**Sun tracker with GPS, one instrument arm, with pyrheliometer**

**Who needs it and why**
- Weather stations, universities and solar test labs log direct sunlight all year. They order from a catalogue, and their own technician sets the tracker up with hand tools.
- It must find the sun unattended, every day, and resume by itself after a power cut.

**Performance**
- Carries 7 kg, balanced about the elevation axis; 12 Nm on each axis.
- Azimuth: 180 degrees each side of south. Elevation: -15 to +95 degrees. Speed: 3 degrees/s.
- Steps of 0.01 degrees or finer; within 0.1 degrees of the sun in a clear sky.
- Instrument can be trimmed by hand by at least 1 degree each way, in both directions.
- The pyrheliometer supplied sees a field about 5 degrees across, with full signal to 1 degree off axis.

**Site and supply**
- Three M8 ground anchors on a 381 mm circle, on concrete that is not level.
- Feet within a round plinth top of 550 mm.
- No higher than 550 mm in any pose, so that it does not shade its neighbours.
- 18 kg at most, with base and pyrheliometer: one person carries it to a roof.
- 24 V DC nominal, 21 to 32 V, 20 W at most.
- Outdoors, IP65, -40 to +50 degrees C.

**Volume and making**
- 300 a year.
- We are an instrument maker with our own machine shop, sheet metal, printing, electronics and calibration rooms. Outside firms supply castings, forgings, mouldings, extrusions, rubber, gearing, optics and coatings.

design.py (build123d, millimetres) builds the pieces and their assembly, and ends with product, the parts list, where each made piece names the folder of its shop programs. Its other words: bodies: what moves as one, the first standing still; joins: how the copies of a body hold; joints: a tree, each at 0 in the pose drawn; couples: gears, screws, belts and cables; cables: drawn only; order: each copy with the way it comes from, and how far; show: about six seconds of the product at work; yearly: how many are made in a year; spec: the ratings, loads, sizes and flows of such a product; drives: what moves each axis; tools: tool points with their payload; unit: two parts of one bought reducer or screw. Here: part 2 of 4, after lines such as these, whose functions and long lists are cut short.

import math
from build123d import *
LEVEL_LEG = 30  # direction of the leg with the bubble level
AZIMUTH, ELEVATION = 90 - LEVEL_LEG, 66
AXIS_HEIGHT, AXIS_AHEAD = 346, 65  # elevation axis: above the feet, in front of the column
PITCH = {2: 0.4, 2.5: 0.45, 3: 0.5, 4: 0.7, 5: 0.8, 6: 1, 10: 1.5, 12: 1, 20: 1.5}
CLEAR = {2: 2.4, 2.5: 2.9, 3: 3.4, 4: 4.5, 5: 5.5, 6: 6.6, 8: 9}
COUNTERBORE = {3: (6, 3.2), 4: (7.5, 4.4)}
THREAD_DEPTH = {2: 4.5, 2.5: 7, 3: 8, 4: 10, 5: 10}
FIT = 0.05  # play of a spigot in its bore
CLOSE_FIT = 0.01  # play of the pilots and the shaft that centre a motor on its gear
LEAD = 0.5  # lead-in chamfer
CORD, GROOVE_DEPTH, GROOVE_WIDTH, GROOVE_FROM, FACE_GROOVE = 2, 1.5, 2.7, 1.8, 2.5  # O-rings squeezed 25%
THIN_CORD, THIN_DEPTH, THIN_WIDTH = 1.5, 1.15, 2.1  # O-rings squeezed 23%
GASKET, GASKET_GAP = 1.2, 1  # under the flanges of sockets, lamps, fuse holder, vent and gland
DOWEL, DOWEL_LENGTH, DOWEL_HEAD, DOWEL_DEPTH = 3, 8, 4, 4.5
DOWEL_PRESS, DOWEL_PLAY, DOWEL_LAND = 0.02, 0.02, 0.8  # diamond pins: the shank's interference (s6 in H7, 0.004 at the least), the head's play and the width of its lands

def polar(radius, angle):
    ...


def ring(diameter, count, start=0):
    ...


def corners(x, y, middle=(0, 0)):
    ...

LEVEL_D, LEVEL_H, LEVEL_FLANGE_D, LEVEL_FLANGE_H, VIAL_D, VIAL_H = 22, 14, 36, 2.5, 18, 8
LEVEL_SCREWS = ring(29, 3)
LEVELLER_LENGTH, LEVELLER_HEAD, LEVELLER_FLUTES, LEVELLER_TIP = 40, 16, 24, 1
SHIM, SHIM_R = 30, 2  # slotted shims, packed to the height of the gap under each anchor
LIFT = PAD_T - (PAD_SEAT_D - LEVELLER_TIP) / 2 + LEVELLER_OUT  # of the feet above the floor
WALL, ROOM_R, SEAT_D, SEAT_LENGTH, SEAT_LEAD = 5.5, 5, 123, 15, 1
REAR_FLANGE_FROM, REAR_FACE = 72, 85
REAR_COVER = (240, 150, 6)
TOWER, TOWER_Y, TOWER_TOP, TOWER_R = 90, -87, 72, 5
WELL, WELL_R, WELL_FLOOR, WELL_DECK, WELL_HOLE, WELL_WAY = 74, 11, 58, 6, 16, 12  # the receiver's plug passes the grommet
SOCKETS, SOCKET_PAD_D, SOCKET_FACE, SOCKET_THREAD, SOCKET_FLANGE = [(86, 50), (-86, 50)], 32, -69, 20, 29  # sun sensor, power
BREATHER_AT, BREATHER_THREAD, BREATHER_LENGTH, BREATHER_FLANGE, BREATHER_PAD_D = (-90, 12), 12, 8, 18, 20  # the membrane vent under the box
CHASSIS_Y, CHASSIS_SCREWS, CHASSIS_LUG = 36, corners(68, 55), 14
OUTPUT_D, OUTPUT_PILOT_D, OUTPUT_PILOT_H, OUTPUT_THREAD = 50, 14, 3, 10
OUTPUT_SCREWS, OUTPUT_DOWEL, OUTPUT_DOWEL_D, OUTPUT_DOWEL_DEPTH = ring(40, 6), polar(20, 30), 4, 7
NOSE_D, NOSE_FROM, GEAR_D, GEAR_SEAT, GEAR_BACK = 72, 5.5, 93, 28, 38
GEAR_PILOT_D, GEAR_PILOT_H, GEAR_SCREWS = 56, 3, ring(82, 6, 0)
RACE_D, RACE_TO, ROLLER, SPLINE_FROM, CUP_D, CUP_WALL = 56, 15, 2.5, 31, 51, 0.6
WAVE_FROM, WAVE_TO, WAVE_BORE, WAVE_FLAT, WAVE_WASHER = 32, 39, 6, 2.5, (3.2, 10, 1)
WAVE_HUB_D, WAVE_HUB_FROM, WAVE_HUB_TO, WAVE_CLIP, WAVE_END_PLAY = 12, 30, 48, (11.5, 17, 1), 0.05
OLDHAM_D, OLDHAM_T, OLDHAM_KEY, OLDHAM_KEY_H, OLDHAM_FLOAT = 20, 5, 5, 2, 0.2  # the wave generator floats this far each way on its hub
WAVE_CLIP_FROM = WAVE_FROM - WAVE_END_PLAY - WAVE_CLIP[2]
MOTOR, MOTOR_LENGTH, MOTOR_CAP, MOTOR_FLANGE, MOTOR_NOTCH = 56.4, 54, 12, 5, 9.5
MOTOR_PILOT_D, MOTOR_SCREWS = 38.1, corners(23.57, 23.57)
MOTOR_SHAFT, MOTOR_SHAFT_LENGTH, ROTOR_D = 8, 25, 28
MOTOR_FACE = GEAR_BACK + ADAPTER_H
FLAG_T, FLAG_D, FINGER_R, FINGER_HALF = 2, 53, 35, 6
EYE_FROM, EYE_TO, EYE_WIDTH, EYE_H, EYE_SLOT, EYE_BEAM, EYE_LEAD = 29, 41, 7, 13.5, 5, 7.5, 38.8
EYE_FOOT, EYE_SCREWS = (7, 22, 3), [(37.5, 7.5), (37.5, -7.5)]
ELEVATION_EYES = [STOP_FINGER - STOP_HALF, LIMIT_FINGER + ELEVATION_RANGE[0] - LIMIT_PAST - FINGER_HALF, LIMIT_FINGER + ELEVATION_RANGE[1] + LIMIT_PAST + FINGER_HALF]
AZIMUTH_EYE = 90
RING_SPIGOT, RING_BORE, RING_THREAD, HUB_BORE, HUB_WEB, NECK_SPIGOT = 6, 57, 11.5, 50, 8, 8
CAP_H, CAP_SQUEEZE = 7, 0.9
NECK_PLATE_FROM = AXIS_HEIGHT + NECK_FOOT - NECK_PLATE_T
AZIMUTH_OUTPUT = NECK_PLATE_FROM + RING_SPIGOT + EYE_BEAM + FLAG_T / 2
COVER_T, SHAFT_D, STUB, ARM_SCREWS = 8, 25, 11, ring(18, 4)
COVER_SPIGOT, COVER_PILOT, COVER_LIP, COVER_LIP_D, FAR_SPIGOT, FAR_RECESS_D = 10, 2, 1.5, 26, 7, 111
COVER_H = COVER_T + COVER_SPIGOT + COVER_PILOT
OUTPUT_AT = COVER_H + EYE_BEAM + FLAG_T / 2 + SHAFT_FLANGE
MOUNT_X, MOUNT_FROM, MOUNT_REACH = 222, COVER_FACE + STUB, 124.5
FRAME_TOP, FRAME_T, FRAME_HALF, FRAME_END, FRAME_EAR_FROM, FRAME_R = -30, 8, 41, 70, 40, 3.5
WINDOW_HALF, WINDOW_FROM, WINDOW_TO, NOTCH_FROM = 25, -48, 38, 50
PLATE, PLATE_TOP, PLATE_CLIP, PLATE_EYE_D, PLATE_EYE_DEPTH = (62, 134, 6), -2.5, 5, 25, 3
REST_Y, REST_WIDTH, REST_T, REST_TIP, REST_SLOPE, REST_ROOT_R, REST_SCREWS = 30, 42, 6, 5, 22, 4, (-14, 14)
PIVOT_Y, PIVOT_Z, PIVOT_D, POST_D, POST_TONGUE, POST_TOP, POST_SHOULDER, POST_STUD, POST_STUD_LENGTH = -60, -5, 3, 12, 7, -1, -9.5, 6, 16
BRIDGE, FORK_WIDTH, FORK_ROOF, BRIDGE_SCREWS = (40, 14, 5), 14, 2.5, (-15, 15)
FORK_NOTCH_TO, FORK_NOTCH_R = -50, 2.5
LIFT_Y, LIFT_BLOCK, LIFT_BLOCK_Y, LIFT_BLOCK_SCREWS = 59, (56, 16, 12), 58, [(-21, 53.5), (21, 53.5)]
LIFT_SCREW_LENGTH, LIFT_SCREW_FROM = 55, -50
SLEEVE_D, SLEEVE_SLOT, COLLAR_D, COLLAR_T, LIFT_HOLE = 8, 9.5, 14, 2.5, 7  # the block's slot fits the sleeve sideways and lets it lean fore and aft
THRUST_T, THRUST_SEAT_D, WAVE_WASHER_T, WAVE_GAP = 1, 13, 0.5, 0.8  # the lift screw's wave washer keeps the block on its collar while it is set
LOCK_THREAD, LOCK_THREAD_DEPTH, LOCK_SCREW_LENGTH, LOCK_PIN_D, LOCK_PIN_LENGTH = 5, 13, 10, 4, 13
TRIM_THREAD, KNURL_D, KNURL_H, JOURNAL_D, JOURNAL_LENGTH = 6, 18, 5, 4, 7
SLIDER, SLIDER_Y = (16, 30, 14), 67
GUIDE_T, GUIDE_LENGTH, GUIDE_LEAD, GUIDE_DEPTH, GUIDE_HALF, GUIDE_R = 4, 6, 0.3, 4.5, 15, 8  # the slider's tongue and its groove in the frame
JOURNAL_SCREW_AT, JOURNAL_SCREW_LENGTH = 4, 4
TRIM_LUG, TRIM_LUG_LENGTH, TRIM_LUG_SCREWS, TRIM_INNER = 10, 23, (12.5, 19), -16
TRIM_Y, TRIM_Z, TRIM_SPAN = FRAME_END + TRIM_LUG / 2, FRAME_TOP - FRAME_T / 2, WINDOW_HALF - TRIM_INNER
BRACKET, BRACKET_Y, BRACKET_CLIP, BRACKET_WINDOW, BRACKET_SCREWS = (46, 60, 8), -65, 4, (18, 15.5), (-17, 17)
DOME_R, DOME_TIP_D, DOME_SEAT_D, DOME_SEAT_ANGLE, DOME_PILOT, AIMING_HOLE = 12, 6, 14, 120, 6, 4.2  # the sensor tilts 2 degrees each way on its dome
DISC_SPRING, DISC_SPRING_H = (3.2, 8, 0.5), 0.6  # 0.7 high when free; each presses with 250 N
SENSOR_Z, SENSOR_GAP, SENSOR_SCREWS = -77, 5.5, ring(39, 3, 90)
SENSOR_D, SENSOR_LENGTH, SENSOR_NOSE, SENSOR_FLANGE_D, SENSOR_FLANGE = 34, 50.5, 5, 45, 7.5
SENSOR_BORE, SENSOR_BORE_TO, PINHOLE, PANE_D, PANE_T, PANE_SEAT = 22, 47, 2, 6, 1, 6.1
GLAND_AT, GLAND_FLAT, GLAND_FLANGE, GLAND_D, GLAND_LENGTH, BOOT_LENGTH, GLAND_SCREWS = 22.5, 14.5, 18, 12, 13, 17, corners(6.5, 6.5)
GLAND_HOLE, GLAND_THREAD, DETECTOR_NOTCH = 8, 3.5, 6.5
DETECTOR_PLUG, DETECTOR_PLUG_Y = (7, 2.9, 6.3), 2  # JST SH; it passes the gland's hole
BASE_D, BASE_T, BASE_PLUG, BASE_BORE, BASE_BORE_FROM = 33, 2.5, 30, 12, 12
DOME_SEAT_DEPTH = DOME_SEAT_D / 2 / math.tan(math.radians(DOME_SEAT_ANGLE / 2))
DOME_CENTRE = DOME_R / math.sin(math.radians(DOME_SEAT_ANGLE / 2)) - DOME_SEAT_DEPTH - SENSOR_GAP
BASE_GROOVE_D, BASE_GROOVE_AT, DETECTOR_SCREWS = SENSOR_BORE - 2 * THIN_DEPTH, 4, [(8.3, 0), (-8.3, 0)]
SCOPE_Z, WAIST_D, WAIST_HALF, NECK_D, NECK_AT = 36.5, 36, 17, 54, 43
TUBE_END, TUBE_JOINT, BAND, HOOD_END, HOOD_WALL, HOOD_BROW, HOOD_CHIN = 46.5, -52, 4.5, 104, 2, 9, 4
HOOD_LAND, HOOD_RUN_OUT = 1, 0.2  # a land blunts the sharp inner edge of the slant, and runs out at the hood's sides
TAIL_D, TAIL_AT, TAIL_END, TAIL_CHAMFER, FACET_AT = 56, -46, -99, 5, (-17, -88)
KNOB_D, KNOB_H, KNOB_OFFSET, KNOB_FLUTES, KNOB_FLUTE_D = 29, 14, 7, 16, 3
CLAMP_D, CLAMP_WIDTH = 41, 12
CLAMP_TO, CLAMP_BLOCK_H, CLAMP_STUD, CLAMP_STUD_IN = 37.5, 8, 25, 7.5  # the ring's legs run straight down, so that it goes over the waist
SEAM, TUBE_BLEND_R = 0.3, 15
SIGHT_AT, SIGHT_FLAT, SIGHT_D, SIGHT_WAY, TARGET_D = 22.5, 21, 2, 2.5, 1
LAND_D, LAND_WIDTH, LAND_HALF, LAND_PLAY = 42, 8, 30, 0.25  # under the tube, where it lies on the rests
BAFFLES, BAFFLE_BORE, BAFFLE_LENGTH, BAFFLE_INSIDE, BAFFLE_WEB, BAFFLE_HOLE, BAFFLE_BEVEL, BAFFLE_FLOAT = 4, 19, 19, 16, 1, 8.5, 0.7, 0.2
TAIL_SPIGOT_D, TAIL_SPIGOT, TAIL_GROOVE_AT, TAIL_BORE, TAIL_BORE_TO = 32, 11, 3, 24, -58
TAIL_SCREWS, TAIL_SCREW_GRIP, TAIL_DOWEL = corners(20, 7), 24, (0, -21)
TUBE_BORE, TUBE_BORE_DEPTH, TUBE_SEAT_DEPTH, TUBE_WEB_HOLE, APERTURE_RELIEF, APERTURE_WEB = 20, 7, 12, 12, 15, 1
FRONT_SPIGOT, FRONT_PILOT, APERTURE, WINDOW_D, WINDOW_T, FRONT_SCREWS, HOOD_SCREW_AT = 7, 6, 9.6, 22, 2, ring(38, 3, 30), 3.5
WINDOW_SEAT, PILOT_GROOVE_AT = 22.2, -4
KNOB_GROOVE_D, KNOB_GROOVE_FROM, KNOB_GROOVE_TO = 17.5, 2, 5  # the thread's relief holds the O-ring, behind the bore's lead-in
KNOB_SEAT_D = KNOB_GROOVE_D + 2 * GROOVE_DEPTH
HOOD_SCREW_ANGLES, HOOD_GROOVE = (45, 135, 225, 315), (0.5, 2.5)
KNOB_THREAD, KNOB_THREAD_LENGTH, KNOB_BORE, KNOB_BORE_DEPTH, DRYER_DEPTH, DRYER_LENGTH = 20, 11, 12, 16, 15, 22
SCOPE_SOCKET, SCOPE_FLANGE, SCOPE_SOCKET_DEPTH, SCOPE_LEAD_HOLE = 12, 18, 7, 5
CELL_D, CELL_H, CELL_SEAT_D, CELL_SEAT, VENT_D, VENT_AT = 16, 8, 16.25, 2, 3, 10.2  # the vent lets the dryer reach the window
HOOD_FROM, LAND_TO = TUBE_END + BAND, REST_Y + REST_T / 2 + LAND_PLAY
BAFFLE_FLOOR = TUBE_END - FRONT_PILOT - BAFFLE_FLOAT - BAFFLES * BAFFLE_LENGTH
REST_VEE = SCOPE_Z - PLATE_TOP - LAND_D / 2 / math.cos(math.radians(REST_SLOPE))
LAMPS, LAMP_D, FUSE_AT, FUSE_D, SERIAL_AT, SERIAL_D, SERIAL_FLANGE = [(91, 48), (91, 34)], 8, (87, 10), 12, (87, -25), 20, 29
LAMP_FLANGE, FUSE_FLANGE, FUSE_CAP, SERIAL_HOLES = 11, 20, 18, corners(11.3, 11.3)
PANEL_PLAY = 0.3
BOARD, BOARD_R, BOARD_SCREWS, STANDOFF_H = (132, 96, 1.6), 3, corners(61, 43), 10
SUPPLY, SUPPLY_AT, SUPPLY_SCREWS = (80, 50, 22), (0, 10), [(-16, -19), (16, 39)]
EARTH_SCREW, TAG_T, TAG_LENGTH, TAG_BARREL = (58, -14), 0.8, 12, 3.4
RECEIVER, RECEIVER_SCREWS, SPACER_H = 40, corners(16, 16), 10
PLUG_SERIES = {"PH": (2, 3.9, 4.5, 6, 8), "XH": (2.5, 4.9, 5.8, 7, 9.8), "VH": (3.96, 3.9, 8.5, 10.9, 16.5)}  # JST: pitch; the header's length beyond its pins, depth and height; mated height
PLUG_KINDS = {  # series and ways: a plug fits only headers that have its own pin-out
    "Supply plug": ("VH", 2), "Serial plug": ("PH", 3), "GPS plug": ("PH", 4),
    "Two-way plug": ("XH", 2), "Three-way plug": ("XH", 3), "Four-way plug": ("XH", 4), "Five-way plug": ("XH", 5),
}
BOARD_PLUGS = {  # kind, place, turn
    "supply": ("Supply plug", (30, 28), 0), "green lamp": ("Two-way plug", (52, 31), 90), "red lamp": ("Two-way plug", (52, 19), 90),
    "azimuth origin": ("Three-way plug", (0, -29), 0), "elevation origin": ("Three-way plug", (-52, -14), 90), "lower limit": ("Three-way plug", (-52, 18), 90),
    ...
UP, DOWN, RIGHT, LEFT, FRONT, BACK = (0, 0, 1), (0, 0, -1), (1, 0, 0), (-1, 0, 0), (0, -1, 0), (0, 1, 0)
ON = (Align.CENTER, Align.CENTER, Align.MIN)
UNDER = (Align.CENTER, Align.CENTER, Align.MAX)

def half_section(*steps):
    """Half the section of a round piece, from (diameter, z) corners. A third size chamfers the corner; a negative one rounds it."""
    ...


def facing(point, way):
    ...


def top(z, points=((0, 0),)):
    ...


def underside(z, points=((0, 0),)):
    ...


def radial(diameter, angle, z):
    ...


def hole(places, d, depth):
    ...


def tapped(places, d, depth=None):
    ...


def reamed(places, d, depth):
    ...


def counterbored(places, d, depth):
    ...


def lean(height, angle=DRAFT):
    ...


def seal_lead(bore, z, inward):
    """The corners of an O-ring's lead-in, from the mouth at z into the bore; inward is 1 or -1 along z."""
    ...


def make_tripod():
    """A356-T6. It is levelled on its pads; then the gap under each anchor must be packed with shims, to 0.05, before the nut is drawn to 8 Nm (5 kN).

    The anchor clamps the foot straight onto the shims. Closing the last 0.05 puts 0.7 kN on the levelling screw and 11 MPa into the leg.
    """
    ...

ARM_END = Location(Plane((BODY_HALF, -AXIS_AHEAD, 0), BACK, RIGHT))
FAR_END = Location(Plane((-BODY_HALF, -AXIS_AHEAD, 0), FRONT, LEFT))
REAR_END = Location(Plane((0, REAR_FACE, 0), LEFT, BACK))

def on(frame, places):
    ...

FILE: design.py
def make_instrument_plate():
    width, length, thick = PLATE
    with BuildPart() as plate:
        with BuildSketch() as plan:
            Rectangle(width, length)
            chamfer(plan.vertices().group_by(Axis.Y)[0], PLATE_CLIP)
            with Locations((0, FORK_NOTCH_TO)):
                RectangleRounded(FORK_WIDTH + PANEL_PLAY, length / 2, FORK_NOTCH_R, align=(Align.CENTER, Align.MAX), mode=Mode.SUBTRACT)
        extrude(amount=thick)
        hole(top(thick), PLATE_EYE_D, PLATE_EYE_DEPTH)
        hole(top(thick), CLEAR[4], thick)
        hole(top(thick, [(0, LIFT_Y)]), LIFT_HOLE, thick)
        hole(top(thick, [(0, LIFT_Y)]), THRUST_SEAT_D, THRUST_T)
        counterbored(underside(0, corners(REST_SCREWS[1], REST_Y)), 3, thick)
        hole(top(thick, LIFT_BLOCK_SCREWS + [(x, PIVOT_Y) for x in BRIDGE_SCREWS]), 3, thick)
    return plate.part


def make_v_rest():
    half = REST_WIDTH / 2
    height = REST_VEE + lean(half - REST_TIP, REST_SLOPE)
    with BuildPart() as rest:
        with BuildSketch() as plan:
            Polygon((-half, 0), (half, 0), (half, height), (half - REST_TIP, height), (0, REST_VEE), (REST_TIP - half, height), (-half, height), align=None)
            fillet(plan.vertices().sort_by_distance((0, REST_VEE, 0))[0], REST_ROOT_R)
        extrude(amount=REST_T)
        tapped([facing((x, 0, REST_T / 2), FRONT) for x in REST_SCREWS], 3)
    return rest.part


def make_pivot_post():
    height, shoulder = POST_TOP - FRAME_TOP, POST_SHOULDER - FRAME_TOP
    with BuildPart() as post:
        revolve(half_section((0, -POST_STUD_LENGTH), (POST_STUD, -POST_STUD_LENGTH, LEAD), (POST_STUD, 0), (POST_D, 0), (POST_D, height, 2 * LEAD), (0, height)))
        with Locations(*[(side * (POST_TONGUE - FIT + POST_D) / 2, 0, shoulder) for side in (1, -1)]):
            Box(POST_D, 2 * POST_D, height, align=ON, mode=Mode.SUBTRACT)
        hole([facing((POST_D / 2, 0, PIVOT_Z - FRAME_TOP), RIGHT)], PIVOT_D + FIT / 2, POST_D)
    return post.part


def make_pivot_bridge():
    """Drawn standing on its front face: y points up on the mount."""
    width, length, thick = BRIDGE
    with BuildPart() as bridge:
        with BuildSketch():
            Rectangle(width, thick, align=(Align.CENTER, Align.MIN))
            Rectangle(FORK_WIDTH, PLATE[2], align=(Align.CENTER, Align.MAX))
            with Locations((0, thick - FORK_ROOF)):
                RectangleRounded(POST_TONGUE, length, 1, align=(Align.CENTER, Align.MAX), mode=Mode.SUBTRACT)
        extrude(amount=length)
        counterbored([facing((x, thick, length / 2), BACK) for x in BRIDGE_SCREWS], 3, thick)
        hole([facing((FORK_WIDTH / 2, PIVOT_Z - PLATE_TOP, length / 2), RIGHT)], PIVOT_D, FORK_WIDTH)
    return bridge.part


def make_lift_block():
    """The screw in its end locks it: through a brass pin it presses the collar nut's sleeve against the flank of the slot."""
    length, width, height = LIFT_BLOCK
    lock = [facing((length / 2, LIFT_Y - LIFT_BLOCK_Y, height / 2), RIGHT)]
    with BuildPart() as block:
        with BuildSketch():
            Rectangle(length, width)
            with Locations((0, LIFT_Y - LIFT_BLOCK_Y)):
                SlotOverall(SLEEVE_SLOT, SLEEVE_D, rotation=90, mode=Mode.SUBTRACT)
        extrude(amount=height)
        hole(top(height, [(x, y - LIFT_BLOCK_Y) for x, y in LIFT_BLOCK_SCREWS]), CLEAR[3], height)
        hole(lock, LOCK_THREAD - PITCH[LOCK_THREAD], length / 2)
        hole(lock, LOCK_THREAD, LOCK_THREAD_DEPTH)
    return block.part


def make_collar_nut():
    """It turns with the lift screw: its collar carries the lift block, and its sleeve steers it."""
    sleeve, height = SLEEVE_D - FIT, COLLAR_T + THRUST_T + LIFT_BLOCK[2] - LEAD
    with BuildPart() as nut:
        revolve(half_section((TRIM_THREAD, 0), (COLLAR_D, 0, LEAD), (COLLAR_D, COLLAR_T), (sleeve, COLLAR_T), (sleeve, height, 0.3), (TRIM_THREAD, height)))
    return nut.part


def make_trim_slider():
    """Its tongue runs in the frame's groove, so that it cannot rock on the side screw."""
    width, length, height = SLIDER
    with BuildPart() as slider:
        Box(width, length, height)
        with Locations((0, -length / 2)):
            Box(width, GUIDE_LENGTH, GUIDE_T - FIT, align=(Align.CENTER, Align.MAX, Align.CENTER))
        chamfer(slider.edges().filter_by(Axis.X).group_by(Axis.Y)[0], GUIDE_LEAD)
        hole(top(height / 2, [(0, LIFT_Y - SLIDER_Y)]), TRIM_THREAD, height)
        hole([facing((width / 2, TRIM_Y - SLIDER_Y, 0), RIGHT)], TRIM_THREAD, width)
    return slider.part


def make_trim_lug():
    with BuildPart() as lug:
        Box(TRIM_LUG, TRIM_LUG, TRIM_LUG_LENGTH, align=ON)
        hole(top(TRIM_LUG_LENGTH), JOURNAL_D, TRIM_LUG_LENGTH)
        hole([facing((0, TRIM_LUG / 2, z), BACK) for z in TRIM_LUG_SCREWS], CLEAR[3], TRIM_LUG)
        hole([facing((0, TRIM_LUG / 2, JOURNAL_SCREW_AT), BACK)], 3, TRIM_LUG / 2)
    return lug.part


def make_side_screw():
    journal, span = JOURNAL_D - FIT, TRIM_SPAN - FIT
    with BuildPart() as screw:
        revolve(half_section((0, -JOURNAL_LENGTH), (journal, -JOURNAL_LENGTH, 0.3), (journal, 0), (KNURL_D, 0, LEAD), (KNURL_D, KNURL_H, LEAD), (TRIM_THREAD, KNURL_H),
                             (TRIM_THREAD, span, LEAD), (journal, span), (journal, span + JOURNAL_LENGTH, 0.3), (0, span + JOURNAL_LENGTH)))
    return screw.part


def make_lock_nut():
    with BuildPart() as nut:
        revolve(half_section((TRIM_THREAD, 0), (KNURL_D, 0, LEAD), (KNURL_D, KNURL_H, LEAD), (TRIM_THREAD, KNURL_H)))
    return nut.part


def make_sensor_bracket():
    """Its origin lies on the sun sensor's axis, and z points to the sun."""
    width, height, thick = BRACKET
    head = FRAME_TOP - FRAME_T - SENSOR_Z
    with BuildPart() as bracket:
        with BuildSketch() as plan:
            with Locations((0, head)):
                Rectangle(width, height, align=(Align.CENTER, Align.MAX))
            chamfer(plan.vertices().group_by(Axis.Y)[0], BRACKET_CLIP)
            with Locations((0, head)):
                RectangleRounded(BRACKET_WINDOW[0], 2 * BRACKET_WINDOW[1], FRAME_R, mode=Mode.SUBTRACT)
        extrude(amount=thick)
        hole(top(thick, SENSOR_SCREWS), AIMING_HOLE, thick)
        hole(top(thick), DOME_PILOT, DOME_SEAT_DEPTH)
        with Locations((0, 0, thick)):
            Cone(0, DOME_SEAT_D / 2, DOME_SEAT_DEPTH, align=UNDER, mode=Mode.SUBTRACT)
        tapped([facing((x, head, thick / 2), BACK) for x in BRACKET_SCREWS], 4)
    return bracket.part


GLAND_SEAT = Location(Plane((0, -GLAND_FLAT, GLAND_AT), RIGHT, FRONT))


def make_sensor_case():
    pane = SENSOR_LENGTH - PANE_T
    with BuildPart() as case:
        revolve(half_section(*seal_lead(SENSOR_BORE, 0, 1)[::-1], (SENSOR_FLANGE_D, 0, LEAD), (SENSOR_FLANGE_D, SENSOR_FLANGE, LEAD), (SENSOR_D, SENSOR_FLANGE), (SENSOR_D, SENSOR_LENGTH, SENSOR_NOSE),
                             (PANE_SEAT, SENSOR_LENGTH), (PANE_SEAT, pane), (PINHOLE, pane), (PINHOLE, SENSOR_BORE_TO), (SENSOR_BORE, SENSOR_BORE_TO)))
        hole(top(SENSOR_FLANGE, SENSOR_SCREWS), 3, SENSOR_FLANGE)
        with Locations(GLAND_SEAT):
            Box(SENSOR_D, GLAND_FLANGE + 2, SENSOR_D / 2, align=ON, mode=Mode.SUBTRACT)
        hole([GLAND_SEAT], GLAND_HOLE, GLAND_FLAT)
        tapped(on(GLAND_SEAT, top(0, GLAND_SCREWS)), 2, GLAND_THREAD)
    return case.part


def make_sensor_base():
    """Plugs the case, carries the detector, and rocks on its dome in the bracket. The plugged-in lead lies in the open slot while the case slides on."""
    plug, tip, groove = SENSOR_BORE - FIT, DOME_CENTRE - math.sqrt(DOME_R ** 2 - (DOME_TIP_D / 2) ** 2), BASE_GROOVE_AT + THIN_WIDTH
    with BuildPart() as base:
        with Locations((0, 0, DOME_CENTRE)):
            Sphere(DOME_R)
        split(bisect_by=Plane.XY.offset(tip), keep=Keep.TOP)
        split(bisect_by=Plane.XY.offset(-BASE_T), keep=Keep.BOTTOM)
        revolve(half_section((0, -BASE_T), (BASE_D, -BASE_T, LEAD), (BASE_D, 0), (plug, 0), (plug, BASE_GROOVE_AT), (BASE_GROOVE_D, BASE_GROOVE_AT),
                             (BASE_GROOVE_D, groove), (plug, groove), (plug, BASE_PLUG, LEAD), (BASE_BORE, BASE_PLUG), (BASE_BORE, BASE_BORE_FROM), (0, BASE_BORE_FROM)))
        with Locations((0, 0, GLAND_AT - GLAND_HOLE / 2)):
            Box(GLAND_HOLE, SENSOR_BORE, BASE_PLUG, align=(Align.CENTER, Align.MAX, Align.MIN), mode=Mode.SUBTRACT)
        tapped(top(BASE_PLUG, DETECTOR_SCREWS), 2)
    return base.part


# Pyrheliometer

TUBE_BENDS = [(TAIL_D, TAIL_AT), (WAIST_D, -WAIST_HALF), (WAIST_D, WAIST_HALF), (NECK_D, NECK_AT)]
LAND_ENDS = [polar(LAND_D / 2, -90 + side * LAND_HALF) for side in (-1, 1)]
LAND_RUN_OUTS = [tuple(Vector(end) + Vector(polar(side * LAND_D / 2, side * LAND_HALF)))[:2] for end, side in zip(LAND_ENDS, (-1, 1))]


def make_front_tube():
    """The collimator. It lies on two equal cylindrical lands, whose shoulders straddle the rests.

    When it points at the sun, the spot from the pinhole in its front flange falls on the dot in the step behind the flat.
    """
    web, seat = TUBE_JOINT + TUBE_SEAT_DEPTH, TUBE_END - TUBE_BORE_DEPTH
    with BuildPart() as tube:
        revolve(half_section((TAIL_D, TUBE_JOINT, SEAM), *[(d, z, -TUBE_BLEND_R) for d, z in TUBE_BENDS], (NECK_D, TUBE_END), *seal_lead(TUBE_BORE, TUBE_END, -1),
                             (TUBE_BORE, seat), (BAFFLE_BORE, seat), (BAFFLE_BORE, BAFFLE_FLOOR), (TUBE_WEB_HOLE, BAFFLE_FLOOR), (TUBE_WEB_HOLE, web),
                             (TAIL_SPIGOT_D, web), *seal_lead(TAIL_SPIGOT_D, TUBE_JOINT, 1)[::-1]))
        with BuildSketch(Plane.XY.offset(-LAND_TO), Plane.XY.offset(LAND_TO - LAND_WIDTH)):
            with BuildLine():
                ThreePointArc(LAND_ENDS[0], (0, -LAND_D / 2), LAND_ENDS[1])
                Polyline(LAND_ENDS[1], LAND_RUN_OUTS[1], (LAND_RUN_OUTS[1][0], -TAIL_D), (LAND_RUN_OUTS[0][0], -TAIL_D), LAND_RUN_OUTS[0], LAND_ENDS[0])
            make_face()
        extrude(amount=LAND_WIDTH, mode=Mode.SUBTRACT)
        with Locations((0, SIGHT_FLAT, TAIL_AT)):
            Box(TAIL_D, TAIL_D, -TAIL_AT, align=(Align.CENTER, Align.MIN, Align.MIN), mode=Mode.SUBTRACT)
        hole(top(TUBE_END, [(0, SIGHT_AT)]), SIGHT_D, TUBE_END)
        hole(top(TAIL_AT, [(0, SIGHT_AT)]), TARGET_D, TAIL_AT - TUBE_JOINT)
        tapped(top(TUBE_END, FRONT_SCREWS) + underside(TUBE_JOINT, TAIL_SCREWS), 3)
        reamed(underside(TUBE_JOINT, [TAIL_DOWEL]), DOWEL, DOWEL_DEPTH)
    return tube.part


def make_baffle():
    """A matt black cup with a bevelled stop; the row of them lines the tube, so that the thermopile sees no lit wall."""
    outside = BAFFLE_BORE - 2 * FIT
    with BuildPart() as baffle:
        revolve(half_section((BAFFLE_HOLE, 0, BAFFLE_BEVEL), (outside, 0, 0.3), (outside, BAFFLE_LENGTH, 0.3), (BAFFLE_INSIDE, BAFFLE_LENGTH), (BAFFLE_INSIDE, BAFFLE_WEB), (BAFFLE_HOLE, BAFFLE_WEB)))
    return baffle.part


FACET = Location(Plane((0, *FACET_AT), RIGHT, (0, -1, -1)))


def make_detector_body():
    """Its spigot centres it in the front tube, a dowel keeps its socket underneath, and four screws from the tail hold it."""
    spigot, root, low, end = TAIL_SPIGOT_D - FIT, TAIL_SPIGOT_D - 2 * THIN_DEPTH, TUBE_JOINT + TAIL_GROOVE_AT, TUBE_JOINT + TAIL_SPIGOT
    with BuildPart() as body:
        revolve(half_section((0, TAIL_END), (TAIL_D, TAIL_END, TAIL_CHAMFER), (TAIL_D, TUBE_JOINT, SEAM), (spigot, TUBE_JOINT), (spigot, low), (root, low), (root, low + THIN_WIDTH),
                             (spigot, low + THIN_WIDTH), (spigot, end, LEAD), (TAIL_BORE, end), (TAIL_BORE, TAIL_BORE_TO), (0, TAIL_BORE_TO)))
        hole(top(TUBE_JOINT, TAIL_SCREWS), CLEAR[3], TAIL_SCREW_GRIP)
        hole(underside(TAIL_END, TAIL_SCREWS), COUNTERBORE[3][0], TUBE_JOINT - TAIL_SCREW_GRIP - TAIL_END)
        reamed(top(TUBE_JOINT, [TAIL_DOWEL]), DOWEL, DOWEL_DEPTH)
        hole(top(TAIL_BORE_TO), CELL_SEAT_D, CELL_SEAT)
        split(bisect_by=Plane(FACET), keep=Keep.BOTTOM)
        tapped(underside(TAIL_END, [(0, KNOB_OFFSET)]), KNOB_THREAD, DRYER_DEPTH)
        seat = half_section((0, TAIL_END), *seal_lead(KNOB_SEAT_D, TAIL_END, 1), (KNOB_SEAT_D, TAIL_END + KNOB_GROOVE_TO), (0, TAIL_END + KNOB_GROOVE_TO))
        revolve(Pos(0, KNOB_OFFSET) * seat, Axis((0, KNOB_OFFSET, 0), UP), mode=Mode.SUBTRACT)
        hole(underside(TAIL_END, [(0, VENT_AT)]), VENT_D, TAIL_BORE_TO - TAIL_END)
        tapped([FACET], SCOPE_SOCKET, SCOPE_SOCKET_DEPTH)
        hole([FACET], SCOPE_LEAD_HOLE, -FACET_AT[0] * math.sqrt(2) + 3)
        hole(top(TAIL_BORE_TO), SCOPE_LEAD_HOLE + 3, TAIL_BORE_TO - TAIL_END - DRYER_DEPTH)
    return body.part

def make_window_ring():
    spigot, height, (depth, width) = NECK_D - 2 * HOOD_WALL - FIT, BAND + FRONT_SPIGOT, HOOD_GROOVE
    low, pilot, root, stop = BAND + HOOD_SCREW_AT - width / 2, TUBE_BORE - FIT, TUBE_BORE - 2 * THIN_DEPTH, height - WINDOW_T - APERTURE_WEB
    with BuildPart() as front:
        revolve(half_section((APERTURE, stop), (APERTURE_RELIEF, stop), (APERTURE_RELIEF, -FRONT_PILOT), (pilot, -FRONT_PILOT, LEAD), (pilot, PILOT_GROOVE_AT), (root, PILOT_GROOVE_AT), (root, PILOT_GROOVE_AT + THIN_WIDTH),
                             (pilot, PILOT_GROOVE_AT + THIN_WIDTH), (pilot, 0), (NECK_D, 0), (NECK_D, BAND), (spigot, BAND), (spigot, low), (spigot - 2 * depth, low),
                             (spigot - 2 * depth, low + width), (spigot, low + width), (spigot, height, LEAD), (WINDOW_SEAT, height), (WINDOW_SEAT, height - WINDOW_T), (APERTURE, height - WINDOW_T)))
        counterbored(top(height, FRONT_SCREWS), 3, height)
        hole(top(height, [(0, SIGHT_AT)]), SIGHT_WAY, height)
    return front.part


HOOD_SLOPE = math.degrees(math.atan2(HOOD_END - HOOD_FROM - HOOD_CHIN, HOOD_BROW + NECK_D / 2))
HOOD_SLANT = Pos(0, 0, HOOD_CHIN + lean(NECK_D / 2, HOOD_SLOPE)) * Rot(HOOD_SLOPE, 0, 0)
HOOD_MOUTH = (NECK_D / 2 - HOOD_WALL - HOOD_RUN_OUT, (NECK_D / 2 - HOOD_WALL) / math.cos(math.radians(HOOD_SLOPE)))


def make_hood():
    length = HOOD_END - HOOD_FROM
    with BuildPart() as hood:
        Cylinder(NECK_D / 2, length, align=ON)
        hole(top(length), NECK_D - 2 * HOOD_WALL, length)
        split(bisect_by=Plane(HOOD_SLANT), keep=Keep.BOTTOM)
        with BuildSketch(Plane(HOOD_SLANT)):
            with Locations((0, -HOOD_LAND)):
                Ellipse(*HOOD_MOUTH)
        extrude(amount=-HOOD_LAND, mode=Mode.SUBTRACT)
        hole([radial(NECK_D, angle, HOOD_SCREW_AT) for angle in HOOD_SCREW_ANGLES], 2, 2 * HOOD_WALL)
    return hood.part


def make_desiccant_knob():
    with BuildPart() as knob:
        revolve(half_section((0, -KNOB_H), (KNOB_D, -KNOB_H, 3 * LEAD), (KNOB_D, 0), (KNOB_THREAD, 0), (KNOB_THREAD, KNOB_GROOVE_FROM), (KNOB_GROOVE_D, KNOB_GROOVE_FROM),
                             (KNOB_GROOVE_D, KNOB_GROOVE_TO), (KNOB_THREAD, KNOB_GROOVE_TO), (KNOB_THREAD, KNOB_THREAD_LENGTH, 2 * LEAD),
                             (KNOB_BORE, KNOB_THREAD_LENGTH), (KNOB_BORE, KNOB_THREAD_LENGTH - KNOB_BORE_DEPTH), (0, KNOB_THREAD_LENGTH - KNOB_BORE_DEPTH)))
        hole(underside(-KNOB_H, ring(KNOB_D, KNOB_FLUTES)), KNOB_FLUTE_D, KNOB_H - 4)
    return knob.part


CLAMP_SPAN, CLAMP_SCREW_AT = WAIST_D + FIT, CLAMP_BLOCK_H / 2 - CLAMP_TO


def clamp_screws(width):
    return [facing((side * width / 2, CLAMP_SCREW_AT, CLAMP_WIDTH / 2), (side, 0, 0)) for side in (1, -1)]


def make_clamp_ring():
    """Open below, so that it goes over the waist; the clamp block closes it."""
    with BuildPart() as clamp:
        with BuildSketch():
            for width, mode in ((CLAMP_D, Mode.ADD), (CLAMP_SPAN, Mode.SUBTRACT)):
                Circle(width / 2, mode=mode)
                Rectangle(width, CLAMP_TO, align=(Align.CENTER, Align.MAX), mode=mode)
        extrude(amount=CLAMP_WIDTH)
        hole(clamp_screws(CLAMP_D), CLEAR[3], CLAMP_D / 2)
    return clamp.part


def make_clamp_block():
    with BuildPart() as block:
        with Locations((0, CLAMP_SCREW_AT)):
            Box(CLAMP_SPAN, CLAMP_BLOCK_H, CLAMP_WIDTH, align=ON)
        hole([facing((0, -CLAMP_TO, CLAMP_WIDTH / 2), FRONT)], 4, CLAMP_BLOCK_H)
        tapped(clamp_screws(CLAMP_SPAN), 3)
    return block.part


# Standard parts

def tube(bore, outside, height, z=0):
    with BuildPart() as sleeve:
        revolve(half_section((bore, z), (outside, z), (outside, z + height), (bore, z + height)))
    return sleeve.part


def hexagon(flats, depth, mode=Mode.ADD, z=0):
    with BuildSketch(Plane.XY.offset(z)) as plan:
        RegularPolygon(flats / 2, 6, major_radius=False)
    extrude(plan.sketch, depth, mode=mode)


def cap_screw(d, length, point=None):
    head, key = {2: (3.8, 1.5), 2.5: (4.5, 2), 3: (5.5, 2.5), 4: (7, 3), 5: (8.5, 4), 6: (10, 5), 10: (16, 8)}[d]
    with BuildPart() as screw:
        revolve(half_section((0, -length), (d, -length, point or min(0.12 * d, 0.6)), (d, 0), (head, 0), (head, d, 0.09 * d), (0, d)))
        hexagon(key, -0.55 * d, Mode.SUBTRACT, d)
    return screw.part


def set_screw(d, length):
    with BuildPart() as screw:
        revolve(half_section((0, -length), (d, -length, 0.12 * d), (d, 0), (0, 0)))
        hexagon(d / 2, -min(1.9, length / 2), Mode.SUBTRACT)
    return screw.part


def hex_nut(d, flats, height):
    with BuildPart() as nut:
        hexagon(flats, height)
        revolve(half_section((d, 0), (flats, 0), (1.2 * flats, 0.08 * flats), (1.2 * flats, height - 0.08 * flats), (flats, height), (d, height)), mode=Mode.INTERSECT)
    return nut.part


def make_stop_nut():
    with BuildPart() as nut:
        add(hex_nut(6, 10, 5.2))
        revolve(half_section((6, 5), (9.4, 5), (8, 7), (6, 7)))
    return nut.part


def round_part(*steps):
    with BuildPart() as part:
        revolve(half_section(*steps))
    return part.part


def dowel(d, length):
    return round_part((0, 0), (d, 0, d / 10), (d, length, d / 10), (0, length))


def diamond_pin(d, length, head):
    """Its round shank is pressed in. Its head, above the origin, bears on two lands only: it clocks a piece that a spigot centres, and gives way along x."""
    shank, crown = d + DOWEL_PRESS, d - DOWEL_PLAY
    tip = math.sqrt(crown ** 2 - DOWEL_LAND ** 2) / 2 + DOWEL_LAND / 2 / math.tan(math.radians(30))
    with BuildPart() as pin:
        revolve(half_section((0, head - length), (shank, head - length, d / 10), (shank, 0), (crown, 0), (crown, head, d / 10), (0, head)))
        with BuildSketch():
            Circle(2 * d)
            Polygon((lean(tip, 30), 0), (0, tip), (-lean(tip, 30), 0), (0, -tip), align=None, mode=Mode.SUBTRACT)
        extrude(amount=head, mode=Mode.SUBTRACT)
    return pin.part


def o_ring(bore, cord):
    with BuildPart() as seal:
        Torus((bore + cord) / 2, cord / 2)
    return seal.part


def laid_o_ring(width, height, radius):
    """An O-ring as it lies in a cover's groove."""
    with BuildSketch() as plan:
        RectangleRounded(width, height, radius)
    path = plan.face().outer_wire()
    with BuildPart() as seal:
        with BuildSketch(Plane(path @ 0, z_dir=path % 0)):
            Circle(CORD / 2)
        sweep(path=path)
    return seal.part


def flange_gasket(side, radius, bore, screws, d):
    with BuildPart() as gasket:
        with BuildSketch():
            RectangleRounded(side, side, radius)
        extrude(amount=GASKET)
        hole(top(GASKET), bore, GASKET)
        hole(top(GASKET, screws), CLEAR[d], GASKET)
    return gasket.part


def lip_seal(shaft, bore, width, rain_lip=False):
    """The lips are drawn into the shaft by their preload. The rain lip faces the weather, with grease in the room behind it."""
    heel = min((bore - shaft) / 5, 1.6)
    back = [(shaft + 1.5, heel), (shaft - 0.3, 0.4), (shaft - 0.3, 0)] if rain_lip else [(shaft + 1.5, 0)]
    return round_part(*back, (bore, 0), (bore, width), (bore - heel, width), (bore - heel, heel), (shaft + 1.5 + heel, heel), (shaft + 1.5 + heel, width - 1), (shaft + 1, width - 1), (shaft - 0.3, width - 2))


def make_sealing_cap():
    rim = HUB_BORE + CAP_SQUEEZE
    return round_part((HUB_BORE - 4, 0), (rim, 0), (rim, CAP_H, 2 * LEAD), (0, CAP_H), (0, CAP_H - 2), (HUB_BORE - 4, CAP_H - 2))


def grommet(bore, seat, wall):
    """Its origin lies on the outside of the wall."""
    grip, lip = wall + 0.2, seat + 2
    return round_part((bore, 1), (lip, 1), (lip, 0), (seat, 0), (seat, -grip), (lip, -grip), (lip - 1, -grip - 1), (bore, -grip - 1))


def make_disc_spring():
    bore, outside, thick = DISC_SPRING
    return round_part((bore, DISC_SPRING_H - thick), (outside, 0), (outside, thick), (bore, DISC_SPRING_H))


def make_levelling_screw():
    with BuildPart() as screw:
        add(cap_screw(10, LEVELLER_LENGTH, point=(10 - LEVELLER_TIP) / 2))
        hole(top(10, ring(LEVELLER_HEAD + 0.8, LEVELLER_FLUTES)), 1.6, 10)
    return screw.part


def make_shim_pack():
    with BuildPart() as pack:
        with BuildSketch():
            RectangleRounded(SHIM, SHIM, SHIM_R)
            with Locations((0, SHIM / 2)):
                SlotCenterToCenter(SHIM, CLEAR[8], rotation=90, mode=Mode.SUBTRACT)
        extrude(amount=LIFT)
    return pack.part


def make_earth_tag():
    with BuildPart() as tag:
        with BuildSketch():
            Circle(3.3)
            Rectangle(TAG_BARREL - 1, TAG_LENGTH, align=(Align.CENTER, Align.MAX))
        extrude(amount=-TAG_T)
        with Locations((0, -TAG_LENGTH)):
            Box(TAG_BARREL, TAG_LENGTH / 2, TAG_BARREL, align=(Align.CENTER, Align.MIN, Align.MAX))
        hole(top(0), 3.2, TAG_T)
    return tag.part


def knurled(d, height, z=0):
    """A disc with a straight knurl, for bought knobs and coupling nuts."""
    with BuildPart() as disc:
        with Locations((0, 0, z)):
            Cylinder(d / 2, height, align=ON)
        hole(top(z + height, ring(d + 1, 12)), 2.4, height)
    return disc.part


def make_lift_screw():
    with BuildPart() as screw:
        revolve(half_section((0, -LIFT_SCREW_LENGTH), (TRIM_THREAD, -LIFT_SCREW_LENGTH, 0.6), (TRIM_THREAD, 0), (KNURL_D, 0, LEAD), (KNURL_D, KNURL_H + 1, LEAD), (0, KNURL_H + 1)))
    return screw.part


def make_level_case():
    with BuildPart() as case:
        revolve(half_section((0, 0), (LEVEL_FLANGE_D, 0), (LEVEL_FLANGE_D, LEVEL_FLANGE_H, LEAD), (LEVEL_D, LEVEL_FLANGE_H), (LEVEL_D, LEVEL_H, 1), (VIAL_D, LEVEL_H), (VIAL_D, LEVEL_H - VIAL_H), (0, LEVEL_H - VIAL_H)))
        hole(top(LEVEL_FLANGE_H, LEVEL_SCREWS), CLEAR[2.5], LEVEL_FLANGE_H)
    return case.part


# Bought units

ROLLER_AT = (NOSE_FROM + RACE_TO) / 2


def make_gear_case():
    bore = RACE_D + 0.1
    with BuildPart() as case:
        revolve(half_section((bore, NOSE_FROM), (NOSE_D - FIT, NOSE_FROM, LEAD), (NOSE_D - FIT, GEAR_SEAT), (GEAR_D, GEAR_SEAT), (GEAR_D, SPLINE_FROM), (bore, SPLINE_FROM),
                             (bore, ROLLER_AT + ROLLER - 0.05), (RACE_D + 2 * ROLLER, ROLLER_AT), (bore, ROLLER_AT - ROLLER + 0.05)))
        hole(top(SPLINE_FROM, GEAR_SCREWS), CLEAR[5], SPLINE_FROM - GEAR_SEAT)
    return case.part


def make_crossed_rollers():
    return round_part((RACE_D - 2 * ROLLER + 0.1, ROLLER_AT), (RACE_D + 0.05, ROLLER_AT - ROLLER + 0.025), (RACE_D + 2 * ROLLER, ROLLER_AT), (RACE_D + 0.05, ROLLER_AT + ROLLER - 0.025))


def make_gear_output():
    with BuildPart() as output:
        revolve(half_section((0, OUTPUT_PILOT_H + 1), (OUTPUT_PILOT_D, OUTPUT_PILOT_H + 1), (OUTPUT_PILOT_D, 0, LEAD), (OUTPUT_D, 0, LEAD), (OUTPUT_D, NOSE_FROM), (RACE_D, NOSE_FROM),
                             (RACE_D, ROLLER_AT - ROLLER), (RACE_D - 2 * ROLLER, ROLLER_AT), (RACE_D, ROLLER_AT + ROLLER), (RACE_D, RACE_TO), (0, RACE_TO)))
        hole(underside(0, OUTPUT_SCREWS), 5, OUTPUT_THREAD)
        hole(underside(0, [OUTPUT_DOWEL]), OUTPUT_DOWEL_D, OUTPUT_DOWEL_DEPTH)
    return output.part


def make_flexspline():
    floor, bore, rim = RACE_TO + 2, CUP_D - 2 * CUP_WALL, WAVE_TO + 1
    return round_part((16, RACE_TO), (32, RACE_TO), (32, floor), (CUP_D, floor), (CUP_D, rim), (bore, rim), (bore, floor + CUP_WALL), (32, floor + CUP_WALL), (32, floor + 2), (16, floor + 2))


def make_circular_spline():
    with BuildPart() as spline:
        revolve(half_section((CUP_D + 0.1, SPLINE_FROM), (GEAR_D, SPLINE_FROM), (GEAR_D, GEAR_BACK), (GEAR_PILOT_D - CLOSE_FIT, GEAR_BACK), (GEAR_PILOT_D - CLOSE_FIT, GEAR_BACK + GEAR_PILOT_H, LEAD), (CUP_D + 0.1, GEAR_BACK + GEAR_PILOT_H)))
        hole(top(GEAR_BACK, GEAR_SCREWS), CLEAR[5], GEAR_BACK - SPLINE_FROM)
    return spline.part


def make_wave_generator():
    """It floats on its hub and centres itself in the flexspline; the Oldham disc turns it by its key."""
    cam = CUP_D - 2 * CUP_WALL - 0.1
    with BuildPart() as wave:
        revolve(half_section((0, WAVE_FROM), (cam, WAVE_FROM, LEAD), (cam, WAVE_TO), (0, WAVE_TO)))
        with Locations((0, 0, WAVE_TO)):
            Box(OLDHAM_KEY, OLDHAM_D - 1, OLDHAM_KEY_H, align=ON)
        hole(top(WAVE_HUB_TO), WAVE_HUB_D + 2 * OLDHAM_FLOAT, WAVE_HUB_TO)
    return wave.part


def make_oldham_disc():
    slot, depth = OLDHAM_KEY + CLOSE_FIT, OLDHAM_KEY_H + 0.1
    with BuildPart() as disc:
        add(tube(WAVE_HUB_D + 2 * OLDHAM_FLOAT, OLDHAM_D, OLDHAM_T, WAVE_TO))
        with Locations((0, 0, WAVE_TO)):
            Box(slot, 2 * OLDHAM_D, depth, align=ON, mode=Mode.SUBTRACT)
        with Locations((0, 0, WAVE_TO + OLDHAM_T)):
            Box(2 * OLDHAM_D, slot, depth, align=UNDER, mode=Mode.SUBTRACT)
    return disc.part


def make_wave_hub():
    """Its flatted bore takes the torque, and the screw in the shaft's end draws it against the shaft's shoulder. Its flange and its circlip hold the wave generator's depth both ways."""
    flange, (root, _, thick) = WAVE_TO + OLDHAM_T, WAVE_CLIP
    with BuildPart() as hub:
        revolve(half_section((0, WAVE_HUB_FROM), (WAVE_HUB_D, WAVE_HUB_FROM), (WAVE_HUB_D, WAVE_CLIP_FROM), (root, WAVE_CLIP_FROM), (root, WAVE_CLIP_FROM + thick), (WAVE_HUB_D, WAVE_CLIP_FROM + thick),
                             (WAVE_HUB_D, flange), (OLDHAM_D, flange), (OLDHAM_D, WAVE_HUB_TO, LEAD), (0, WAVE_HUB_TO)))
        with Locations((0, 0, flange)):
            Box(OLDHAM_D - 1, OLDHAM_KEY, OLDHAM_KEY_H, align=UNDER)
        with BuildSketch():
            Circle(WAVE_BORE / 2)
            split(bisect_by=Plane.YZ.offset(WAVE_FLAT), keep=Keep.BOTTOM)
        extrude(amount=WAVE_HUB_TO, mode=Mode.SUBTRACT)
    return hub.part


def motor_plan(z):
    with BuildSketch(Plane.XY.offset(z)) as plan:
        Rectangle(MOTOR, MOTOR)
        with Locations(*corners(MOTOR / 2, MOTOR / 2)):
            RectangleRounded(2 * MOTOR_NOTCH, 2 * MOTOR_NOTCH, 4, mode=Mode.SUBTRACT)
    return plan.sketch


def make_motor_front():
    with BuildPart() as cap:
        with BuildSketch():
            RectangleRounded(MOTOR, MOTOR, 4)
        extrude(amount=MOTOR_FLANGE)
        extrude(motor_plan(0), MOTOR_CAP)
        Cylinder((MOTOR_PILOT_D - CLOSE_FIT) / 2, 1.6, align=UNDER)
        hole(top(MOTOR_FLANGE, MOTOR_SCREWS), CLEAR[4], MOTOR_FLANGE)
        hole(top(MOTOR_CAP), 48, 5)
        hole(top(MOTOR_CAP), MOTOR_SHAFT + FIT, MOTOR_LENGTH)
    return cap.part


def make_motor_stator():
    with BuildPart() as stator:
        extrude(motor_plan(MOTOR_CAP), MOTOR_LENGTH - 2 * MOTOR_CAP)
        hole(top(MOTOR_LENGTH), ROTOR_D + 0.4, MOTOR_LENGTH)
        hole(top(MOTOR_LENGTH, ring(37, 8)), 10, MOTOR_LENGTH)
    return stator.part


def make_motor_winding():
    with BuildPart() as winding:
        with Locations(*top(MOTOR_CAP - 1, ring(37, 8))):
            Cylinder(4, MOTOR_LENGTH - 2 * MOTOR_CAP + 2, align=ON)
        for z in (MOTOR_CAP - 4, MOTOR_LENGTH - MOTOR_CAP):
            revolve(half_section((ROTOR_D, z), (46, z), (46, z + 4), (ROTOR_D, z + 4)))
    return winding.part


def make_motor_rear():
    with BuildPart() as cap:
        extrude(motor_plan(MOTOR_LENGTH - MOTOR_CAP), MOTOR_CAP)
        with Locations((-MOTOR / 2, 0, MOTOR_LENGTH - MOTOR_CAP / 2)):
            Box(4, 14, 8)
        hole(underside(MOTOR_LENGTH - MOTOR_CAP), 48, 5)
        hole(underside(MOTOR_LENGTH - MOTOR_CAP), MOTOR_SHAFT + FIT, MOTOR_CAP - 1)
    return cap.part


def make_motor_rotor():
    low, high, middle = MOTOR_CAP + 1, MOTOR_LENGTH - MOTOR_CAP - 1, MOTOR_LENGTH / 2
    nose, shoulder = WAVE_BORE - CLOSE_FIT, WAVE_HUB_TO - MOTOR_FACE
    with BuildPart() as rotor:
        revolve(half_section((0, -MOTOR_SHAFT_LENGTH), (nose, -MOTOR_SHAFT_LENGTH, LEAD), (nose, shoulder), (MOTOR_SHAFT, shoulder, 0.3),
                             (MOTOR_SHAFT, MOTOR_CAP - 4.95), (12, MOTOR_CAP - 4.95), (12, low), (ROTOR_D, low), (ROTOR_D, middle - 1), (ROTOR_D - 4, middle - 1),
                             (ROTOR_D - 4, middle + 1), (ROTOR_D, middle + 1), (ROTOR_D, high), (12, high), (12, high + 5.95), (MOTOR_SHAFT, high + 5.95), (MOTOR_SHAFT, MOTOR_LENGTH - 2), (0, MOTOR_LENGTH - 2)))
        with Locations((WAVE_FLAT + (MOTOR_SHAFT - CLOSE_FIT) / 2, 0, shoulder)):
            Box(MOTOR_SHAFT, MOTOR_SHAFT, MOTOR_SHAFT_LENGTH, align=UNDER, mode=Mode.SUBTRACT)
        hole(underside(-MOTOR_SHAFT_LENGTH), 3, THREAD_DEPTH[3])
    return rotor.part


def make_photo_sensor():
    """Its origin lies on the joint's axis."""
    with BuildPart() as sensor:
        with Locations(((EYE_FROM + EYE_TO) / 2, 0)):
            Box(EYE_TO - EYE_FROM, EYE_WIDTH, EYE_H, align=ON)
        with Locations((EYE_SCREWS[0][0], 0)):
            Box(*EYE_FOOT, align=ON)
        with Locations((EYE_FROM, 0, EYE_BEAM)):
            Box(2 * (FINGER_R + 1.5 - EYE_FROM), EYE_WIDTH, EYE_SLOT, mode=Mode.SUBTRACT)
        hole(top(EYE_FOOT[2], EYE_SCREWS), CLEAR[3], EYE_FOOT[2])
    return sensor.part


def make_box_socket():
    with BuildPart() as socket:
        revolve(half_section((0, -13), (14, -13), (14, -9), (SOCKET_THREAD, -9, 1), (SOCKET_THREAD, GASKET_GAP), (SOCKET_FLANGE, GASKET_GAP), (SOCKET_FLANGE, 4, 1), (20, 4), (20, 14, LEAD), (0, 14)))
    return socket.part


def make_breather():
    """Air passes the ports in its flats and the membrane behind them. A shower that cools the head by 30 degrees in five minutes draws 0.1 litre a minute, at 0.4 kPa."""
    flats, bore, membrane, cap = 16, 7, 3, 6.5
    with BuildPart() as vent:
        revolve(half_section((0, -BREATHER_LENGTH), (BREATHER_THREAD, -BREATHER_LENGTH, LEAD), (BREATHER_THREAD, GASKET_GAP), (BREATHER_FLANGE, GASKET_GAP), (BREATHER_FLANGE, 2), (0, 2)))
        hexagon(flats, cap - 2, z=2)
        hole(top(membrane), bore, membrane + BREATHER_LENGTH)
        hole(top(cap - 1), bore, cap - membrane - 1.3)
        hole([radial(flats, angle, (membrane + cap) / 2 - 0.3) for angle in (30, 90, 150)], 1.5, flats)
    return vent.part


def make_cable_plug():
    with BuildPart() as plug:
        add(knurled(26, 14, 6))
        revolve(half_section((0, 20), (21, 20), (17, 45), (17, 60, 1), (0, 60)))
        add(knurled(26, 12, 46))
        hole(underside(6), 20, 8)
    return plug.part


def make_lamp():
    return round_part((0, -19), (5, -19), (5, -13), (LAMP_D, -13), (LAMP_D, GASKET_GAP), (LAMP_FLANGE, GASKET_GAP), (LAMP_FLANGE, 2.2, 0.5), (6, 2.2), (6, 4.2, -1.8), (0, 4.2))


def make_fuse_holder():
    with BuildPart() as holder:
        revolve(half_section((0, -34), (4, -34), (4, -31), (10, -31), (10, -14), (FUSE_D, -14), (FUSE_D, GASKET_GAP), (FUSE_FLANGE, GASKET_GAP), (FUSE_FLANGE, 3), (FUSE_CAP, 3), (FUSE_CAP, 15, 1), (0, 15)))
    return holder.part


def make_serial_socket():
    with BuildPart() as socket:
        with BuildSketch(Plane.XY.offset(GASKET_GAP)):
            RectangleRounded(SERIAL_FLANGE, SERIAL_FLANGE, 3)
        extrude(amount=3 - GASKET_GAP)
        revolve(half_section((0, -18), (SERIAL_D, -18, 1), (SERIAL_D, 7), (24, 7), (24, 18, 1), (0, 18)))
        hole(top(3, SERIAL_HOLES), CLEAR[3], 3)
    return socket.part


def make_instrument_socket():
    return round_part((0, -5), (SCOPE_SOCKET, -5), (SCOPE_SOCKET, GASKET_GAP), (SCOPE_FLANGE, GASKET_GAP), (SCOPE_FLANGE, 3), (11, 3), (11, 13, 1), (8, 13), (8, 8), (0, 8))


def make_supply_module():
    with BuildPart() as module:
        with Locations(SUPPLY_AT):
            Box(*SUPPLY, align=UNDER)
        with Locations(*SUPPLY_SCREWS):
            Box(12, 10, 1.5, align=UNDER)
        hole(top(0, SUPPLY_SCREWS), CLEAR[3], 1.5)
    return module.part


def make_gps_receiver():
    with BuildPart() as receiver:
        Box(RECEIVER, RECEIVER, BOARD[2], align=ON)
        Box(25, 25, BOARD[2] + 4, align=ON)
        Box(16, 12, 3, align=UNDER)
        hole(top(BOARD[2], RECEIVER_SCREWS), 3.2, BOARD[2])
    return receiver.part


def make_board_plug(series, ways):
    pitch, ends, depth, height, mated = PLUG_SERIES[series]
    length, wall = (ways - 1) * pitch + ends, 0.8
    with BuildPart() as plug:
        Box(length, depth, height, align=ON)
        Box(length - 2 * wall, depth - 2 * wall, mated, align=ON)
    return plug.part


def make_quadrant_detector():
    with BuildPart() as detector:
        Cylinder(SENSOR_BORE / 2 - 0.5, BOARD[2], align=ON)
        with Locations(*top(BOARD[2], corners(2.55, 2.55))):
            Box(5, 5, 0.6, align=ON)
        hole(top(BOARD[2], DETECTOR_SCREWS), CLEAR[2], BOARD[2])
        with Locations((0, -DETECTOR_NOTCH)):
            Box(GLAND_HOLE, SENSOR_BORE, BOARD[2], align=(Align.CENTER, Align.MAX, Align.MIN), mode=Mode.SUBTRACT)
    return detector.part


def make_detector_plug():
    with BuildPart() as plug:
        Box(*DETECTOR_PLUG, align=UNDER)
    return plug.part


def make_sensor_gland():
    with BuildPart() as gland:
        with BuildSketch(Plane.XY.offset(GASKET_GAP)):
            RectangleRounded(GLAND_FLANGE, GLAND_FLANGE, 2)
        extrude(amount=3 - GASKET_GAP)
        hexagon(GLAND_D - 1, GLAND_LENGTH - 6, z=6)
        revolve(half_section((0, -6), (GLAND_HOLE - FIT, -6), (GLAND_HOLE - FIT, 2), (GLAND_D - 2, 2), (GLAND_D - 2, GLAND_LENGTH), (0, GLAND_LENGTH)))
        hole(top(3, GLAND_SCREWS), CLEAR[2], 2)
    return gland.part


CABLE_D, CLIP_OFFSET = 7, 10


def make_cable_clip():
    with BuildPart() as clip:
        with BuildSketch(Plane.XZ):
            with Locations((CLIP_OFFSET, CABLE_D / 2 + 1)):
                Circle(CABLE_D / 2 + 1)
            with Locations((-4.5, 0)):
                Rectangle(CLIP_OFFSET + 4.5, 2, align=Align.MIN)
            with Locations((CLIP_OFFSET, CABLE_D / 2 + 1)):
                Circle(CABLE_D / 2, mode=Mode.SUBTRACT)
        extrude(amount=4.5, both=True)
        hole(top(2), CLEAR[4], 2)
    return clip.part


def make_tie_anchor():
    with BuildPart() as anchor:
        Box(19, 19, 1.5, align=ON)
        Box(9, 9, 5, align=ON)
        with Locations((0, 0, 1.5)):
            Box(19, 5.2, 2, align=ON, mode=Mode.SUBTRACT)
    return anchor.part


def make_desiccant_pack():
    with BuildPart() as pack:
        Box(60, 40, 8, align=UNDER)
        fillet(pack.edges().group_by(Axis.Z)[0], 3)
    return pack.part


# Where the groups stand
BASE = Pos(0, 0, LIFT) * Rot(0, 0, LEVEL_LEG)
NECK = Pos(0, 0, LIFT)
HEAD = Pos(0, 0, LIFT + AXIS_HEIGHT)
ARM = HEAD * Pos(0, -AXIS_AHEAD, 0) * Rot(-ELEVATION, 0, 0)
MOUNT = ARM * Pos(MOUNT_X, 0, 0)
ARM_COVER = HEAD * ARM_END * Pos(0, 0, COVER_T) * Rot(0, 180, 0)
FAR_COVER = HEAD * FAR_END * Pos(0, 0, COVER_T) * Rot(0, 180, 0)
CARRIER = ARM_COVER * Pos(0, 0, COVER_T + COVER_SPIGOT)
DRIVES = [NECK * Pos(0, 0, AZIMUTH_OUTPUT), ARM_COVER * Pos(0, 0, OUTPUT_AT)]
OUTPUTS = [DRIVES[0] * Rot(0, 0, LEVEL_LEG), DRIVES[1] * Rot(0, 0, ELEVATION)]
MOTORS = [drive * Pos(0, 0, MOTOR_FACE) for drive in DRIVES]
EYES = [NECK * Pos(0, 0, NECK_PLATE_FROM + RING_SPIGOT) * Rot(0, 0, AZIMUTH_EYE)] + [ARM_COVER * Pos(0, 0, COVER_H) * Rot(0, 0, angle) for angle in ELEVATION_EYES]
REAR = HEAD * REAR_END
PANEL = REAR * Pos(0, 0, REAR_COVER[2])
CHASSIS_FACE = REAR * Pos(0, 0, CHASSIS_Y - REAR_FACE)
BOARD_TOP = CHASSIS_FACE * Pos(0, 0, STANDOFF_H + BOARD[2])
WELL_SEAT, LID_SEAT = HEAD * Pos(0, TOWER_Y, WELL_FLOOR), HEAD * Pos(0, TOWER_Y, TOWER_TOP)
ARM_PLATE = ARM * Location(Plane((MOUNT_FROM, 0, 0), BACK, RIGHT))
FRAME, TABLE = MOUNT * Pos(0, 0, FRAME_TOP - FRAME_T), MOUNT * Pos(0, 0, PLATE_TOP - PLATE[2])
SUNWARD = Rot(90, 0, 0)
LIFT_AXIS, BLOCK_UNDER = MOUNT * Pos(0, LIFT_Y, 0), PLATE_TOP - PLATE[2] - LIFT_BLOCK[2]
LOCK_LINE = LIFT_AXIS * facing(((SLEEVE_D - FIT) / 2, 0, BLOCK_UNDER + LIFT_BLOCK[2] / 2), RIGHT)
TRIM_LUGS = [MOUNT * Pos(WINDOW_HALF, TRIM_Y, TRIM_Z) * Rot(0, 90, 0), MOUNT * Pos(TRIM_INNER, TRIM_Y, TRIM_Z) * Rot(0, -90, 0)]
BRACKET_BACK = MOUNT * Pos(0, BRACKET_Y + BRACKET[2] / 2, SENSOR_Z) * SUNWARD
SENSOR = BRACKET_BACK * Pos(0, 0, BRACKET[2] + SENSOR_GAP)
SCOPE = MOUNT * Pos(0, 0, SCOPE_Z) * SUNWARD
CLAMP = SCOPE * Pos(0, 0, -CLAMP_WIDTH / 2)
O_RING_AT, SQUEEZED = GROOVE_FROM + GROOVE_WIDTH / 2, Pos(0, 0, (GASKET_GAP - GASKET) / 2)
SENSOR_SOCKET, POWER_SOCKET, BREATHER = on(HEAD, underside(SOCKET_FACE, [*SOCKETS, BREATHER_AT]))
SINK3, SINK4 = COUNTERBORE[3][1], COUNTERBORE[4][1]


def put(part, frame, places):
    return [frame * place * part for place in places]


def clocking(z, point):
    """The place of a diamond pin: its lands stand square to the radius from the spigot."""
    return Location(Plane((*point, z), (*point, 0), UP))


def plugs(kind):
    part = make_board_plug(*PLUG_KINDS[kind])
    return [BOARD_TOP * Pos(*at) * Rot(0, 0, angle) * part for name, at, angle in BOARD_PLUGS.values() if name == kind]


if __name__ == "__main__":
    m2x5, m2x6, m3x6, m3x8, m3x10, m3x12, m3x16, m3x20 = (cap_screw(*s) for s in ((2, 5), (2, 6), (3, 6), (3, 8), (3, 10), (3, 12), (3, 16), (3, 20)))
    m4x8, m4x10, m4x12, m4x14, m4x25, m5x16, m5x40 = (cap_screw(*s) for s in ((4, 8), (4, 10), (4, 12), (4, 14), (4, 25), (5, 16), (5, 40)))
    pin, body_ring, wave_washer, stop_nut = diamond_pin(DOWEL, DOWEL_LENGTH, DOWEL_HEAD), o_ring(SEAT_D - GROOVE_DEPTH - CORD, CORD), tube(6.4, 12, WAVE_WASHER_T), make_stop_nut()
    lock_nut, trim_lug, lamp, socket, plug, origin = make_lock_nut(), make_trim_lug(), make_lamp(), make_box_socket(), make_cable_plug(), Location()

    assembly = Compound(children=[
        BASE * make_tripod(),  # Tripod-1
